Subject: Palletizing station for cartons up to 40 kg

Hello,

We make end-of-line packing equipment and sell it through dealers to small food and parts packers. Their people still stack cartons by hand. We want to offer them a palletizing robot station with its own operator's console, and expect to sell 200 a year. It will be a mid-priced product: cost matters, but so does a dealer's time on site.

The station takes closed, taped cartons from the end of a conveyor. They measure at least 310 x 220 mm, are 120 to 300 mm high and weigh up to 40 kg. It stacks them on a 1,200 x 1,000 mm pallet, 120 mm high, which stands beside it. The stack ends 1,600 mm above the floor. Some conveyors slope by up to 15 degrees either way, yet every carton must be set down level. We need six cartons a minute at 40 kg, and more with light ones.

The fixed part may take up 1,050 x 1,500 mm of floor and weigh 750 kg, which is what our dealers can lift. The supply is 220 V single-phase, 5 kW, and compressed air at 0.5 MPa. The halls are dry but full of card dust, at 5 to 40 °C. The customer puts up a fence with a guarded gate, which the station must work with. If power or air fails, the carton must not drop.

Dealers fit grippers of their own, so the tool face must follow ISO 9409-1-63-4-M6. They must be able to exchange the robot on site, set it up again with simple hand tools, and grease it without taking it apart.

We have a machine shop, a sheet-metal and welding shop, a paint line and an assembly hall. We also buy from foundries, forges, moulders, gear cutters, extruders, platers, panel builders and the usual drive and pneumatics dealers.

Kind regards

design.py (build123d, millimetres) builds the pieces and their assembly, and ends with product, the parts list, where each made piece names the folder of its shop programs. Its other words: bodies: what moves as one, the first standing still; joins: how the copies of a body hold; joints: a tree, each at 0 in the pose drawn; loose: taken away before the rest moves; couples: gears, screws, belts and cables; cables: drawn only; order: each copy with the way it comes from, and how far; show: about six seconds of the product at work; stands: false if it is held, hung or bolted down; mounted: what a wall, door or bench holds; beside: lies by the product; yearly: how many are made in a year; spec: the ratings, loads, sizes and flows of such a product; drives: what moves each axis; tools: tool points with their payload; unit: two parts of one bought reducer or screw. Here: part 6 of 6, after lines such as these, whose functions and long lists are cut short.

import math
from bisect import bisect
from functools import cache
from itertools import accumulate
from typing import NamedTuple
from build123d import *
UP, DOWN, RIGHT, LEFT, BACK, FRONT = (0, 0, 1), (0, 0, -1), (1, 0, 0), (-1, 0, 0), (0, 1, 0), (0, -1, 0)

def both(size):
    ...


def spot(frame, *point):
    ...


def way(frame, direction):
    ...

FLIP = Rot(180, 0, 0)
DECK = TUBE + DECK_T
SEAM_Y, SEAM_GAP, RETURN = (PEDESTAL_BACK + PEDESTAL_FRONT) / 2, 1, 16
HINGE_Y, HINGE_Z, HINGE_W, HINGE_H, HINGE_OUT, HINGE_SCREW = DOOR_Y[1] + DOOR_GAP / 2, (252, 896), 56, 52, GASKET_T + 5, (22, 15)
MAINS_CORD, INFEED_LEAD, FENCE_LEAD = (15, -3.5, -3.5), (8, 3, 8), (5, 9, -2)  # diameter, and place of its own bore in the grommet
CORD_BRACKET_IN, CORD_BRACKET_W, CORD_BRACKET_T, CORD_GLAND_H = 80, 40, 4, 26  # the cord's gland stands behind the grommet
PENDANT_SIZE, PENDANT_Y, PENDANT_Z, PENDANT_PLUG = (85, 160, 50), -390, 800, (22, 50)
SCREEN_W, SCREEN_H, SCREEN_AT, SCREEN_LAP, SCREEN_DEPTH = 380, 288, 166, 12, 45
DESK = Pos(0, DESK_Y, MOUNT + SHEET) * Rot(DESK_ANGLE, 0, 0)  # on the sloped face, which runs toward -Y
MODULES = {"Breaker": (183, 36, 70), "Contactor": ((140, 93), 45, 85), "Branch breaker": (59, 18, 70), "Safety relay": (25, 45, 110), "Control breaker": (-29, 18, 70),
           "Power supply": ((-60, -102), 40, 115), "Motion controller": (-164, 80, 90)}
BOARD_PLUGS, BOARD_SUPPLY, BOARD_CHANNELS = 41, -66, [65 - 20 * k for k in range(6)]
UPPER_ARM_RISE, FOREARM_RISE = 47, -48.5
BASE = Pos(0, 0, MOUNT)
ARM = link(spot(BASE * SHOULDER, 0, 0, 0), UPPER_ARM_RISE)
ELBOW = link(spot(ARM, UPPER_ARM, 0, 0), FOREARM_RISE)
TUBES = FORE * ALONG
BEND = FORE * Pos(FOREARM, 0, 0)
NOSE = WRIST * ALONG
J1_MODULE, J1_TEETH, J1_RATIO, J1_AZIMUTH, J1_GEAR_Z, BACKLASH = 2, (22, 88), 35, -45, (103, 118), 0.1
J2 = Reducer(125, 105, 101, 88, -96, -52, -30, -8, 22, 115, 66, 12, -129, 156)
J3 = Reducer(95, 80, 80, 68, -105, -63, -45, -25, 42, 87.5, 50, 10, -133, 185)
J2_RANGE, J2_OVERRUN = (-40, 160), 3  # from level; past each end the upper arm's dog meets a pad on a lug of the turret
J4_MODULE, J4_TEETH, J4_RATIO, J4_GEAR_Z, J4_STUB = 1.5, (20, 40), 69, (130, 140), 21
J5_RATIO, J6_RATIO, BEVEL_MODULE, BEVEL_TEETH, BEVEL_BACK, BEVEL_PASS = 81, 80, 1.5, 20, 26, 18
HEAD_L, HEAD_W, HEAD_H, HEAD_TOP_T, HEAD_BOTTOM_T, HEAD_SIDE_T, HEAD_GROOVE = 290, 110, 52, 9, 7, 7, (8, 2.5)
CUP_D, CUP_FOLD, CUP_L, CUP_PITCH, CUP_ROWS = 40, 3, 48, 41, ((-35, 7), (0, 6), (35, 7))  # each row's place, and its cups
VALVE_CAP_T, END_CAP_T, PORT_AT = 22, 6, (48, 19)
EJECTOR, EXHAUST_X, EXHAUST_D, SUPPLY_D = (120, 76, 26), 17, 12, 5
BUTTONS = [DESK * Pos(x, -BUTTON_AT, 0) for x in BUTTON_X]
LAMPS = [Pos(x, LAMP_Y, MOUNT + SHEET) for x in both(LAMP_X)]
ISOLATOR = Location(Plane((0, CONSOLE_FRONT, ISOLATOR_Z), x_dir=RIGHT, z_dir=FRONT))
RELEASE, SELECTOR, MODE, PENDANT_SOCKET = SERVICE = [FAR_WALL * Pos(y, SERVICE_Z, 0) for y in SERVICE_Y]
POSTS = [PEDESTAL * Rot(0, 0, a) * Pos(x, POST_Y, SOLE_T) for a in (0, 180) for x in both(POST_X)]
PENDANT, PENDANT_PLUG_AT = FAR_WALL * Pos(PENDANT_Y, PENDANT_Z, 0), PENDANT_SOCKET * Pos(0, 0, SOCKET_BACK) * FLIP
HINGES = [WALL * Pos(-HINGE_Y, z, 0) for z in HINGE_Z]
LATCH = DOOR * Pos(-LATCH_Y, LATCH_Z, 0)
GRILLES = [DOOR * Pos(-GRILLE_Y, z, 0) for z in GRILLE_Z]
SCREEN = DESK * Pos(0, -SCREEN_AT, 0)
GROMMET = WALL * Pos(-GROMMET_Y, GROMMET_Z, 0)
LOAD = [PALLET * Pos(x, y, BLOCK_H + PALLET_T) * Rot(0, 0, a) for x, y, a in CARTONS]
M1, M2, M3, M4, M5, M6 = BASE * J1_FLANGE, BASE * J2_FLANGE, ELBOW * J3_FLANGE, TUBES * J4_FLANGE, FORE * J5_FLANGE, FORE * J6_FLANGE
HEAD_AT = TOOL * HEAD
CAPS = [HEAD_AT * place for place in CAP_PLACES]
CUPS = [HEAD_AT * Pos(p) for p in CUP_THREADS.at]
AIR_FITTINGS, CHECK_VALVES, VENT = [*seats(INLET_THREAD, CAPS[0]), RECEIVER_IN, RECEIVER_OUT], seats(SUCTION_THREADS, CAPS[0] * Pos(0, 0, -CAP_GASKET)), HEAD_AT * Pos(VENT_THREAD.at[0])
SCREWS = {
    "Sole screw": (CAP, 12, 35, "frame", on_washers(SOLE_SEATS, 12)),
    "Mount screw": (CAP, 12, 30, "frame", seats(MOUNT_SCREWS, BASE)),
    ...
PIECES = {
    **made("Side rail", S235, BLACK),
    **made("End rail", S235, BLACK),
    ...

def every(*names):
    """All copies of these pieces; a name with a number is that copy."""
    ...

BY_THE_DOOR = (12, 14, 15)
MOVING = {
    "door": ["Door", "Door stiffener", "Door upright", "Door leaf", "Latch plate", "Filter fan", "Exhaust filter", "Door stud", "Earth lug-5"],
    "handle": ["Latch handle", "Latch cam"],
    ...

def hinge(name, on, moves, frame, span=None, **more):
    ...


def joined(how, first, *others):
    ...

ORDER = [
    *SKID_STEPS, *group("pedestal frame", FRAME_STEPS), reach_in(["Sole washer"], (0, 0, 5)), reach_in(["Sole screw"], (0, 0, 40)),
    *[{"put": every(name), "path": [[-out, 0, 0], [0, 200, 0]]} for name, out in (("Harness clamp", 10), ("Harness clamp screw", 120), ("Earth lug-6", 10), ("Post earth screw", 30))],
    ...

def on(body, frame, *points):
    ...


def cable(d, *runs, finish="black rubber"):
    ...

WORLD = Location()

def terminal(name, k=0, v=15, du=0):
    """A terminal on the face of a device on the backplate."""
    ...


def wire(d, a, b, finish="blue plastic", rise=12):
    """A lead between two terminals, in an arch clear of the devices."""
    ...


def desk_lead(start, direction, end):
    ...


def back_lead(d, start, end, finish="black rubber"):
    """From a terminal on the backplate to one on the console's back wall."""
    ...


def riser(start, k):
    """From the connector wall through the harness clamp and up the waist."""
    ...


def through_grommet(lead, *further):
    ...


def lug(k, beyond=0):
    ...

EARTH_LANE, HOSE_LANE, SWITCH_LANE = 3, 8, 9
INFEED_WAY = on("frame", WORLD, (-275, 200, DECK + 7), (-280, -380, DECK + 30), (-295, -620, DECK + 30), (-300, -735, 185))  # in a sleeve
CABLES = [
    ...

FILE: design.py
    # from outside: mains, the infeed's signals, and the gate's switch and buttons
    cable(MAINS_CORD[0], on("frame", WORLD, (-300, 200, DECK + 8), (-300, -430, DECK + 10), (-335, -580, DECK + 10), (-325, -740, 130)), on("frame", GROMMET, (-14, -22, 62)),
          through_grommet(MAINS_CORD, -CORD_BRACKET_IN - CORD_GLAND_H, -CORD_BRACKET_IN - CORD_GLAND_H - 8), on("frame", WORLD, (-76, -802, 280), (-54, -752, 385), (-26, -742, 460), spot(ISOLATOR, 0, -15, -75))),
    cable(INFEED_LEAD[0], INFEED_WAY, on("frame", GROMMET, (-12, 2, 48)), through_grommet(INFEED_LEAD), on("frame", WORLD, (-160, -820, 280), (-100, -740, 305), (-30, -520, 400), (60, -420, 455), terminal("Motion controller", v=-15, du=10))),
    cable(13, INFEED_WAY),
    cable(FENCE_LEAD[0], on("frame", WORLD, (275, 200, DECK + 3), (280, -300, DECK + 5), (282, -620, DECK + 10), (280, -760, DECK + 20), (225, -878, 128), (60, -884, DECK + 12), (-130, -884, 112), (-235, -872, 160)),
          on("frame", GROMMET, (14, -24, 50)), through_grommet(FENCE_LEAD), on("frame", WORLD, (-165, -832, 278), (-105, -790, 325), (-70, -680, 390), (30, -600, 455), terminal("Safety relay", v=-10, du=15))),
    # mains
    cable(9, on("frame", WORLD, spot(ISOLATOR, 0, 15, -75), (10, -765, 535), (90, -748, 495), terminal("Breaker"))),
    wire(8, terminal("Breaker", v=-15), terminal("Mains filter", v=30), "black plastic"),
    wire(8, terminal("Mains filter", v=-30), terminal("Contactor", 0, -15), "black plastic"),
    wire(6, terminal("Contactor", 0), terminal("Contactor", 1), "black plastic"),
    *[wire(6, terminal("Contactor", 1, -15), terminal("drive", k, 50), "black plastic") for k in range(3)],
    wire(5, terminal("Contactor", 1, -15, -12), terminal("Branch breaker", v=-15), "black plastic"),
    *[wire(5, terminal("Branch breaker"), terminal("drive", k, 50), "black plastic") for k in range(3, 6)],
    back_lead(5, terminal("drive", 1, -20), terminal("Braking resistor", v=60), "white plastic"),
    *[wire(5, terminal("drive", k, -30), terminal("drive", k + 1, -35), "white plastic") for k in range(2)],
    wire(6, terminal("Mains filter", v=0), terminal("Control breaker", v=-15), "black plastic"),
    *[wire(4, terminal("Control breaker"), terminal("Power supply", k, -15), "black plastic") for k in range(2)],
    # control supply
    wire(3, terminal("Power supply", 0), terminal("Motion controller")),
    wire(3, terminal("Power supply", 0, du=10), terminal("Safety relay")),
    wire(3, terminal("Power supply", 0, du=-10), terminal("drive", 0, 40)),
    *[wire(3, terminal("drive", k, 43), terminal("drive", k + 1, 40)) for k in range(5)],
    *[wire(4, terminal("Power supply", k, -5, 10), terminal(name, v=30)) for k, name in enumerate(("Control hold-up", "Brake hold-up"))],
    wire(3, terminal("Brake hold-up", v=10), terminal("Motion controller", v=-15, du=-20), "grey plastic"),
    # stop circuit: button, mode key, pendant, thermal switch, contactors and their mirror contacts, safe torque off and safe speed
    desk_lead(spot(MODE, 0, 0, -42), LEFT, terminal("Safety relay", v=5, du=-15)),
    *[desk_lead(spot(PENDANT_SOCKET, 0, 0, -20), LEFT, end) for end in (terminal("Safety relay", v=-5, du=-15), terminal("Motion controller", v=5, du=20))],
    cable(7, on("frame", PENDANT_PLUG_AT, (0, 0, -PENDANT_PLUG[1]), (0, 8, -PENDANT_PLUG[1] - 30)), on("frame", PENDANT, (-95, -40, 120), (-90, -220, 70), (-45, -270, 40), (0, -210, 25), (0, -PENDANT_SIZE[1] / 2, 25))),
    desk_lead(spot(BUTTONS[0], 0, 0, -48), way(DESK, DOWN), terminal("Safety relay", v=5)),
    back_lead(3, terminal("Safety relay", v=10, du=15), terminal("Braking resistor", v=100), "grey plastic"),
    *[wire(3, terminal("Safety relay", v=-15), terminal("Contactor", k, 0)) for k in range(2)],
    *[wire(3, terminal("Contactor", k, 5, -15), terminal("Safety relay", v=0, du=15), "grey plastic") for k in range(2)],
    wire(4, terminal("Safety relay", v=15, du=-15), terminal("drive", 0, 30), "yellow plastic"),
    *[wire(4, terminal("drive", k, 34), terminal("drive", k + 1, 30), "yellow plastic") for k in range(5)],
    wire(4, terminal("Safety relay", v=-5), terminal("Motion controller", v=-15), "grey plastic"),
    # brakes
    wire(3, terminal("Power supply", 1), terminal("Safety relay", v=20, du=6)),
    wire(3, terminal("Safety relay", v=-20, du=6), terminal("Brake board", v=BOARD_PLUGS, du=BOARD_SUPPLY)),
    *[wire(3, terminal("drive", k, -12), terminal("Brake board", v=BOARD_PLUGS, du=u + 5), "grey plastic") for k, u in enumerate(BOARD_CHANNELS)],
    *[wire(3, terminal("Motion controller", v=-20, du=35 - 4 * k), terminal("Brake board", v=BOARD_PLUGS, du=u - 4), "grey plastic", 60) for k, u in enumerate(BOARD_CHANNELS)],
    *[wire(3, terminal("Brake board", v=-BOARD_PLUGS, du=u), terminal("drive", k, -55)) for k, u in enumerate(BOARD_CHANNELS)],
    desk_lead(spot(RELEASE, 0, -8, -42), LEFT, terminal("Power supply", 1, du=10)),
    wire(4, spot(RELEASE, 0, 8, -42), spot(SELECTOR, 0, 15, -70)),
    *[desk_lead(spot(SELECTOR, 6 * k - 15, -8, -70), LEFT, terminal("Brake board", v=-BOARD_PLUGS, du=u + 5)) for k, u in enumerate(BOARD_CHANNELS)],
    # bus, desk and fan
    wire(5, terminal("Motion controller", du=-30), terminal("drive", 0, 0), "purple plastic"),
    *[wire(5, terminal("drive", k, 5), terminal("drive", k + 1, -5), "purple plastic") for k in range(5)],
    *[desk_lead(spot(button, 0, 0, -42), way(DESK, DOWN), terminal("Motion controller", du=-24 + 6 * k)) for k, button in enumerate(BUTTONS[1:])],
    desk_lead(spot(SCREEN, -60, 0, -SCREEN_DEPTH), way(DESK, DOWN), terminal("Motion controller", du=10)),
    *[desk_lead(spot(lamp, 0, 0, -20), DOWN, terminal("Motion controller", du=20)) for lamp in LAMPS],
    # the fan's lead and the door's earth each hang in a slack loop beside the hinges, which the open door draws out
    cable(4, on("door", GRILLES[0], (-56, 56, -52), (-70, 50, -80)), on("frame", WORLD, (-146, -385, 262), (-120, -350, 232), (-92, -335, 285), (-62, -365, 395), (-20, -420, 440), (50, -500, 470), terminal("Power supply", 0, 0))),
    # protective earth: from the supply cable to the backplate; on to the door, and by the connector plate's bolt to the turret, the pedestal's frame and both skins
    cable(4, on("frame", WORLD, spot(ISOLATOR, 0, -15, -75), (20, -770, 420), (110, -700, 240), lug(2, 30), lug(2)), finish="green plastic"),
    cable(4, on("frame", WORLD, lug(1), lug(1, 30), (60, -510, 190), (-50, -420, 175), (-150, -335, 200), (-180, -318, 300), (-186, -335, 410)), on("door", WORLD, lug(4, 40), lug(4)), finish="green plastic"),
    cable(4, on("frame", WORLD, lug(0), lug(0, 30), (100, -505, 205), (30, -410, 330), (-55, -370, 620), lug(8, 30), lug(8)), finish="green plastic"),
    cable(4, on("frame", WORLD, lug(9)), riser(lug(9, 25), EARTH_LANE), on("turret", BASE, (14, 6, 160), (38, 18, 166), (52, 50, 170), (72, 76, 172)), on("turret", WORLD, lug(3, 12), lug(3)), finish="green plastic"),
    cable(4, on("frame", WORLD, lug(9), lug(9, 25), (-35, -180, 700), (20, 60, 620), lug(5, 30), lug(5)), finish="green plastic"),
    *[cable(4, on("frame", WORLD, lug(5), lug(5, 30), (10, SEAM_Y + side * 90, 540), lug(k, 30), lug(k)), finish="green plastic") for k, side in ((6, 1), (7, -1))],
]

product = {
    "name": "Palletizing robot station, 40 kg",
    "yearly": 200,
    "pieces": PIECES,
    "bodies": {"frame": every("Deck")} | {name: every(*pieces, *[screw for screw, (_, _, _, body, _) in SCREWS.items() if body == name]) for name, pieces in MOVING.items()},
    "joins": [
        *joined("weld", "Side rail", "End rail", "Cross rail"), *joined("weld", "Deck", "Side rail", "End rail", "Cross rail"),  # MAG welds
        *[[foot, f"End rail-{2 - k // 2}", "weld"] for k, foot in enumerate(every("Foot"))], *[[gusset, f"Foot-{k // 2 + 1}", "weld"] for k, gusset in enumerate(every("Gusset"))],
        *[[gusset, f"End rail-{2 - k // 4}", "weld"] for k, gusset in enumerate(every("Gusset"))],
        *joined("weld", "Post", "Sole plate"), *[[f"Post-{k}", f"Post cap-{k}", "weld"] for k in range(1, len(POSTS) + 1)], *[[brace, f"Post-{post}", "weld"] for k, brace in enumerate(every("Brace")) for post in ((1, 4), (2, 3))[k // 2]],
        *joined("weld", "Console shell", "Desk", "Console floor", "Console back", "Door frame", "Standoff", "Cord bracket", "Hinge pad"), *joined("weld", "Door", "Door stiffener", "Door upright", "Door stud"),  # TIG, in stitches
        *joined("weld", "Console back", "Connector plate", "Resistor stud"), *joined("weld", "Rear skin", "Skin stud-1"), *joined("weld", "Front skin", "Skin stud-2", "Regulator stud"), *joined("weld", "Stem", "Stem foot"),
        *joined("glue", "Waist dog", "Buffer-1", "Buffer-2"), *joined("glue", "Turret", "Buffer-3", "Buffer-4"),
        *joined("glue", "Door gasket", "Door frame"), *joined("glue", "Display", "Screen"), *[[f"Carton-{k}", "Pallet-1", "rests"] for k in range(1, len(LOAD) + 1) if k not in BY_THE_DOOR],
        *joined("snap", "Door", "Filter fan", "Exhaust filter"), *joined("snap", "Rail", *MODULES), *joined("snap", "Grommet", "Console shell"),
        *joined("glue", "Teach pendant", "Pendant magnet"), *joined("magnet", "Pendant magnet", "Console shell"),
        # dowels m6 and bearing rings are a light press, seals grip by their rubber
        *joined("press", "Base dowel", "Mounting plate"), *joined("press", "Gear case dowel", "Elbow housing"), *joined("press", "Neck dowel", "Forearm tube"), *joined("press", "Tool dowel", "Tool flange"),
        *joined("press", "Drum seal", "Base drum"), *joined("press", "Sleeve seal", "Turret"), *joined("press", "Guard tube", "Gear case"), *joined("press", "Roll gear", "J4 reducer input"),
        *joined("press", "Bend carrier", "Shaft bearing outer-1", "Shaft bearing outer-2", "Shaft seal-1"), *joined("press", "Cross carrier", "Shaft bearing outer-3", "Shaft bearing outer-4", "Shaft seal-2"),
        *joined("press", "Wrist body", "Support bearing outer"), *joined("press", "Roll seal", "Forearm tube"), *joined("press", "Drum dowel", "Base plate"),
        *joined("press", "Bend shaft", "Pulley key-1"), *joined("press", "Cross shaft", "Pulley key-2", "Gear key"),
    ],
    "joints": [
        hinge("J1", "frame", "turret", BASE, both(170)),
        # J1 and J2 have hard stops past their ranges. The drives of J1 to J3 watch their ranges by safe position limits; the controller keeps the head off the pedestal and the skid.
        hinge("J2", "turret", "upper arm", ARM, [end - UPPER_ARM_RISE for end in J2_RANGE]),
        hinge("J3", "upper arm", "elbow", ELBOW, (-65, 155)),
        hinge("J4", "elbow", "forearm", TUBES, both(180)),
        hinge("J5", "forearm", "wrist", BEND, (FOREARM_RISE + 90 - 120, FOREARM_RISE + 90 + 120)),
        hinge("J6", "wrist", "flange", NOSE, both(360)),
        hinge("waist gear", "turret", "waist gear", BASE),
        hinge("J1 rotor", "turret", "J1 rotor", M1 * FLIP),
        hinge("J2 rotor", "turret", "J2 rotor", ARM),
        hinge("J3 rotor", "elbow", "J3 rotor", ELBOW),
        hinge("roll gear", "elbow", "roll gear", TUBES),
        hinge("J4 rotor", "elbow", "J4 rotor", M4),
        hinge("bend shaft", "forearm", "bend shaft", BEND),
        hinge("J5 rotor", "forearm", "J5 rotor", M5 * FLIP),
        hinge("flange input", "wrist", "flange input", NOSE),
        hinge("cross shaft", "wrist", "cross shaft", BEND),
        hinge("J6 rotor", "forearm", "J6 rotor", M6),
        hinge("door", "frame", "door", Pos(spot(HINGES[0], 0, 0, HINGE_OUT)) * FLIP, (0, 110), after={"latch": 90}, holds_by="hand"),
        hinge("latch", "door", "handle", LATCH, (0, 90), holds_by=["Latch cam-1", "Door frame-1"]),
        *[{"name": f"carton {k}", "type": "slide", "on": "frame", "moves": f"carton {k}", "at": list(LOAD[k - 1].position), "axis": list(UP), "range": [0, 900], "loose": True} for k in BY_THE_DOOR],
    ],
    "couples": [
        {"follows": "waist gear", "drive": "J1", "ratio": J1_RATIO, "between": ["J1 reducer input-1", "J1 reducer hub-1"], "unit": True},
        {"follows": "J1 rotor", "drive": "waist gear", "ratio": -J1_TEETH[1] / J1_TEETH[0], "between": ["Waist pinion-1", "Waist gear-1"]},
        {"follows": "J2 rotor", "drive": "J2", "ratio": J2.ratio, "between": ["J2 reducer input-1", "J2 reducer output-1"], "unit": True},
        {"follows": "J3 rotor", "drive": "J3", "ratio": -J3.ratio, "between": ["J3 reducer input-1", "J3 reducer output-1"], "unit": True},
        {"follows": "roll gear", "drive": "J4", "ratio": -J4_RATIO, "between": ["J4 reducer input-1", "J4 reducer output-1"], "unit": True},
        {"follows": "J4 rotor", "drive": "roll gear", "ratio": -J4_TEETH[1] / J4_TEETH[0], "between": ["Roll pinion-1", "Roll gear-1"]},
        {"follows": "bend shaft", "drive": "J5", "ratio": J5_RATIO, "between": ["J5 reducer input-1", "J5 reducer ring-1"], "unit": True},
        {"follows": "J5 rotor", "drive": "bend shaft", "between": ["Motor pulley-1", "Bend pulley-1"], "belt": "J5 belt-1"},
        {"follows": "flange input", "drive": "J6", "ratio": -J6_RATIO, "between": ["J6 reducer input-1", "J6 reducer output-1"], "unit": True},
        {"follows": "cross shaft", "drive": "flange input", "ratio": -1, "between": ["Mitre gear-1", "Mitre gear-2"]},
        {"follows": "J6 rotor", "drive": "cross shaft", "between": ["Motor pulley-2", "Cross pulley-1"], "belt": "J6 belt-1"},
    ],
    "drives": [{"joint": f"J{k + 1}", "by": [f"J{k + 1} stator-1", f"J{k + 1} rotor-1"], "rated": rated, "peak": peak, "speed": speed, "brake": True, **({"with": "J5"} if k == 5 else {})}
               for k, (rated, peak, speed) in enumerate(((715, 1900, 125), (1780, 4400, 110), (840, 2250, 140), (200, 390, 180), (200, 450, 180), (70, 170, 250)))],
    # The 20 cups seal on 37 and hold 1290 N at the 0.6 bar that taped card allows; on their bellows' mean bore of 34 it is 1090 N, 2.8 times the payload.
    # With 40 kg the controller keeps the head under 2 m/s and 2 m/s2, in a stop and when the mains fails too: at a friction of 0.5 that asks 550 N. The axes' full speeds are for the way back, and for light cartons.
    # The outer cups hold up to 7 m/s2. Only a brake that closes at speed, when a drive other than J1's trips, can ask more; the fence keeps such a carton in.
    "tools": [{"on": "Vacuum body-1", "at": list(spot(HEAD_AT, 0, 0, -HEAD_H / 2 - CUP_L)), "payload_kg": 40}],
    "cables": CABLES,
    "order": ORDER,
    "show": [
        {"move": {"J1": 0, "J2": -5, "J3": -4, "J4": 0, "J5": 9, "J6": 0}, "seconds": 0.8},
        {"move": {"J1": 0, "J2": 16, "J3": -7, "J4": 0, "J5": -9, "J6": 0}, "seconds": 0.8},  # lift
        {"move": {"J1": 103, "J2": 7, "J3": -10, "J4": 0, "J5": 3, "J6": 103}, "seconds": 1.6},  # swing over the pallet and square the carton
        {"move": {"J1": 103, "J2": -22, "J3": -1, "J4": 0, "J5": 23, "J6": 103}, "seconds": 1.0},  # down to the second layer
        {"move": {"J1": 100, "J2": 28, "J3": -20, "J4": 0, "J5": -8, "J6": 100}, "seconds": 0.9},  # rise
        {"move": {"J1": -26, "J2": 22, "J3": 3, "J4": 60, "J5": -25, "J6": -180}, "seconds": 1.8},  # swing back, rolling the wrist
        {"move": {"J1": 0, "J2": 0, "J3": 0, "J4": 0, "J5": 0, "J6": 0}, "seconds": 1},
    ],
    "stands": False,
    "mounted": every("Foot"),  # by four M16 floor anchors, which are the site's and are left off
    "beside": every("Pallet"),
    "spec": {"grams": 650000, "volts": 220, "watts": 5000,
             "flows": [{"of": "air", "bar": 5, "in": list(spot(AIR_FITTINGS[0], 0, 0, 15)), "out": list(spot(CAPS[0], EXHAUST_X, 0, VALVE_CAP_T - 2)), "bore": 2.5},
                       {"of": "air", "bar": -0.6, "in": list(spot(CUPS[0], 0, 0, 2 - CUP_L)), "out": list(spot(CAPS[0], -EXHAUST_X, 0, VALVE_CAP_T - 2)), "bore": 4}]},
}
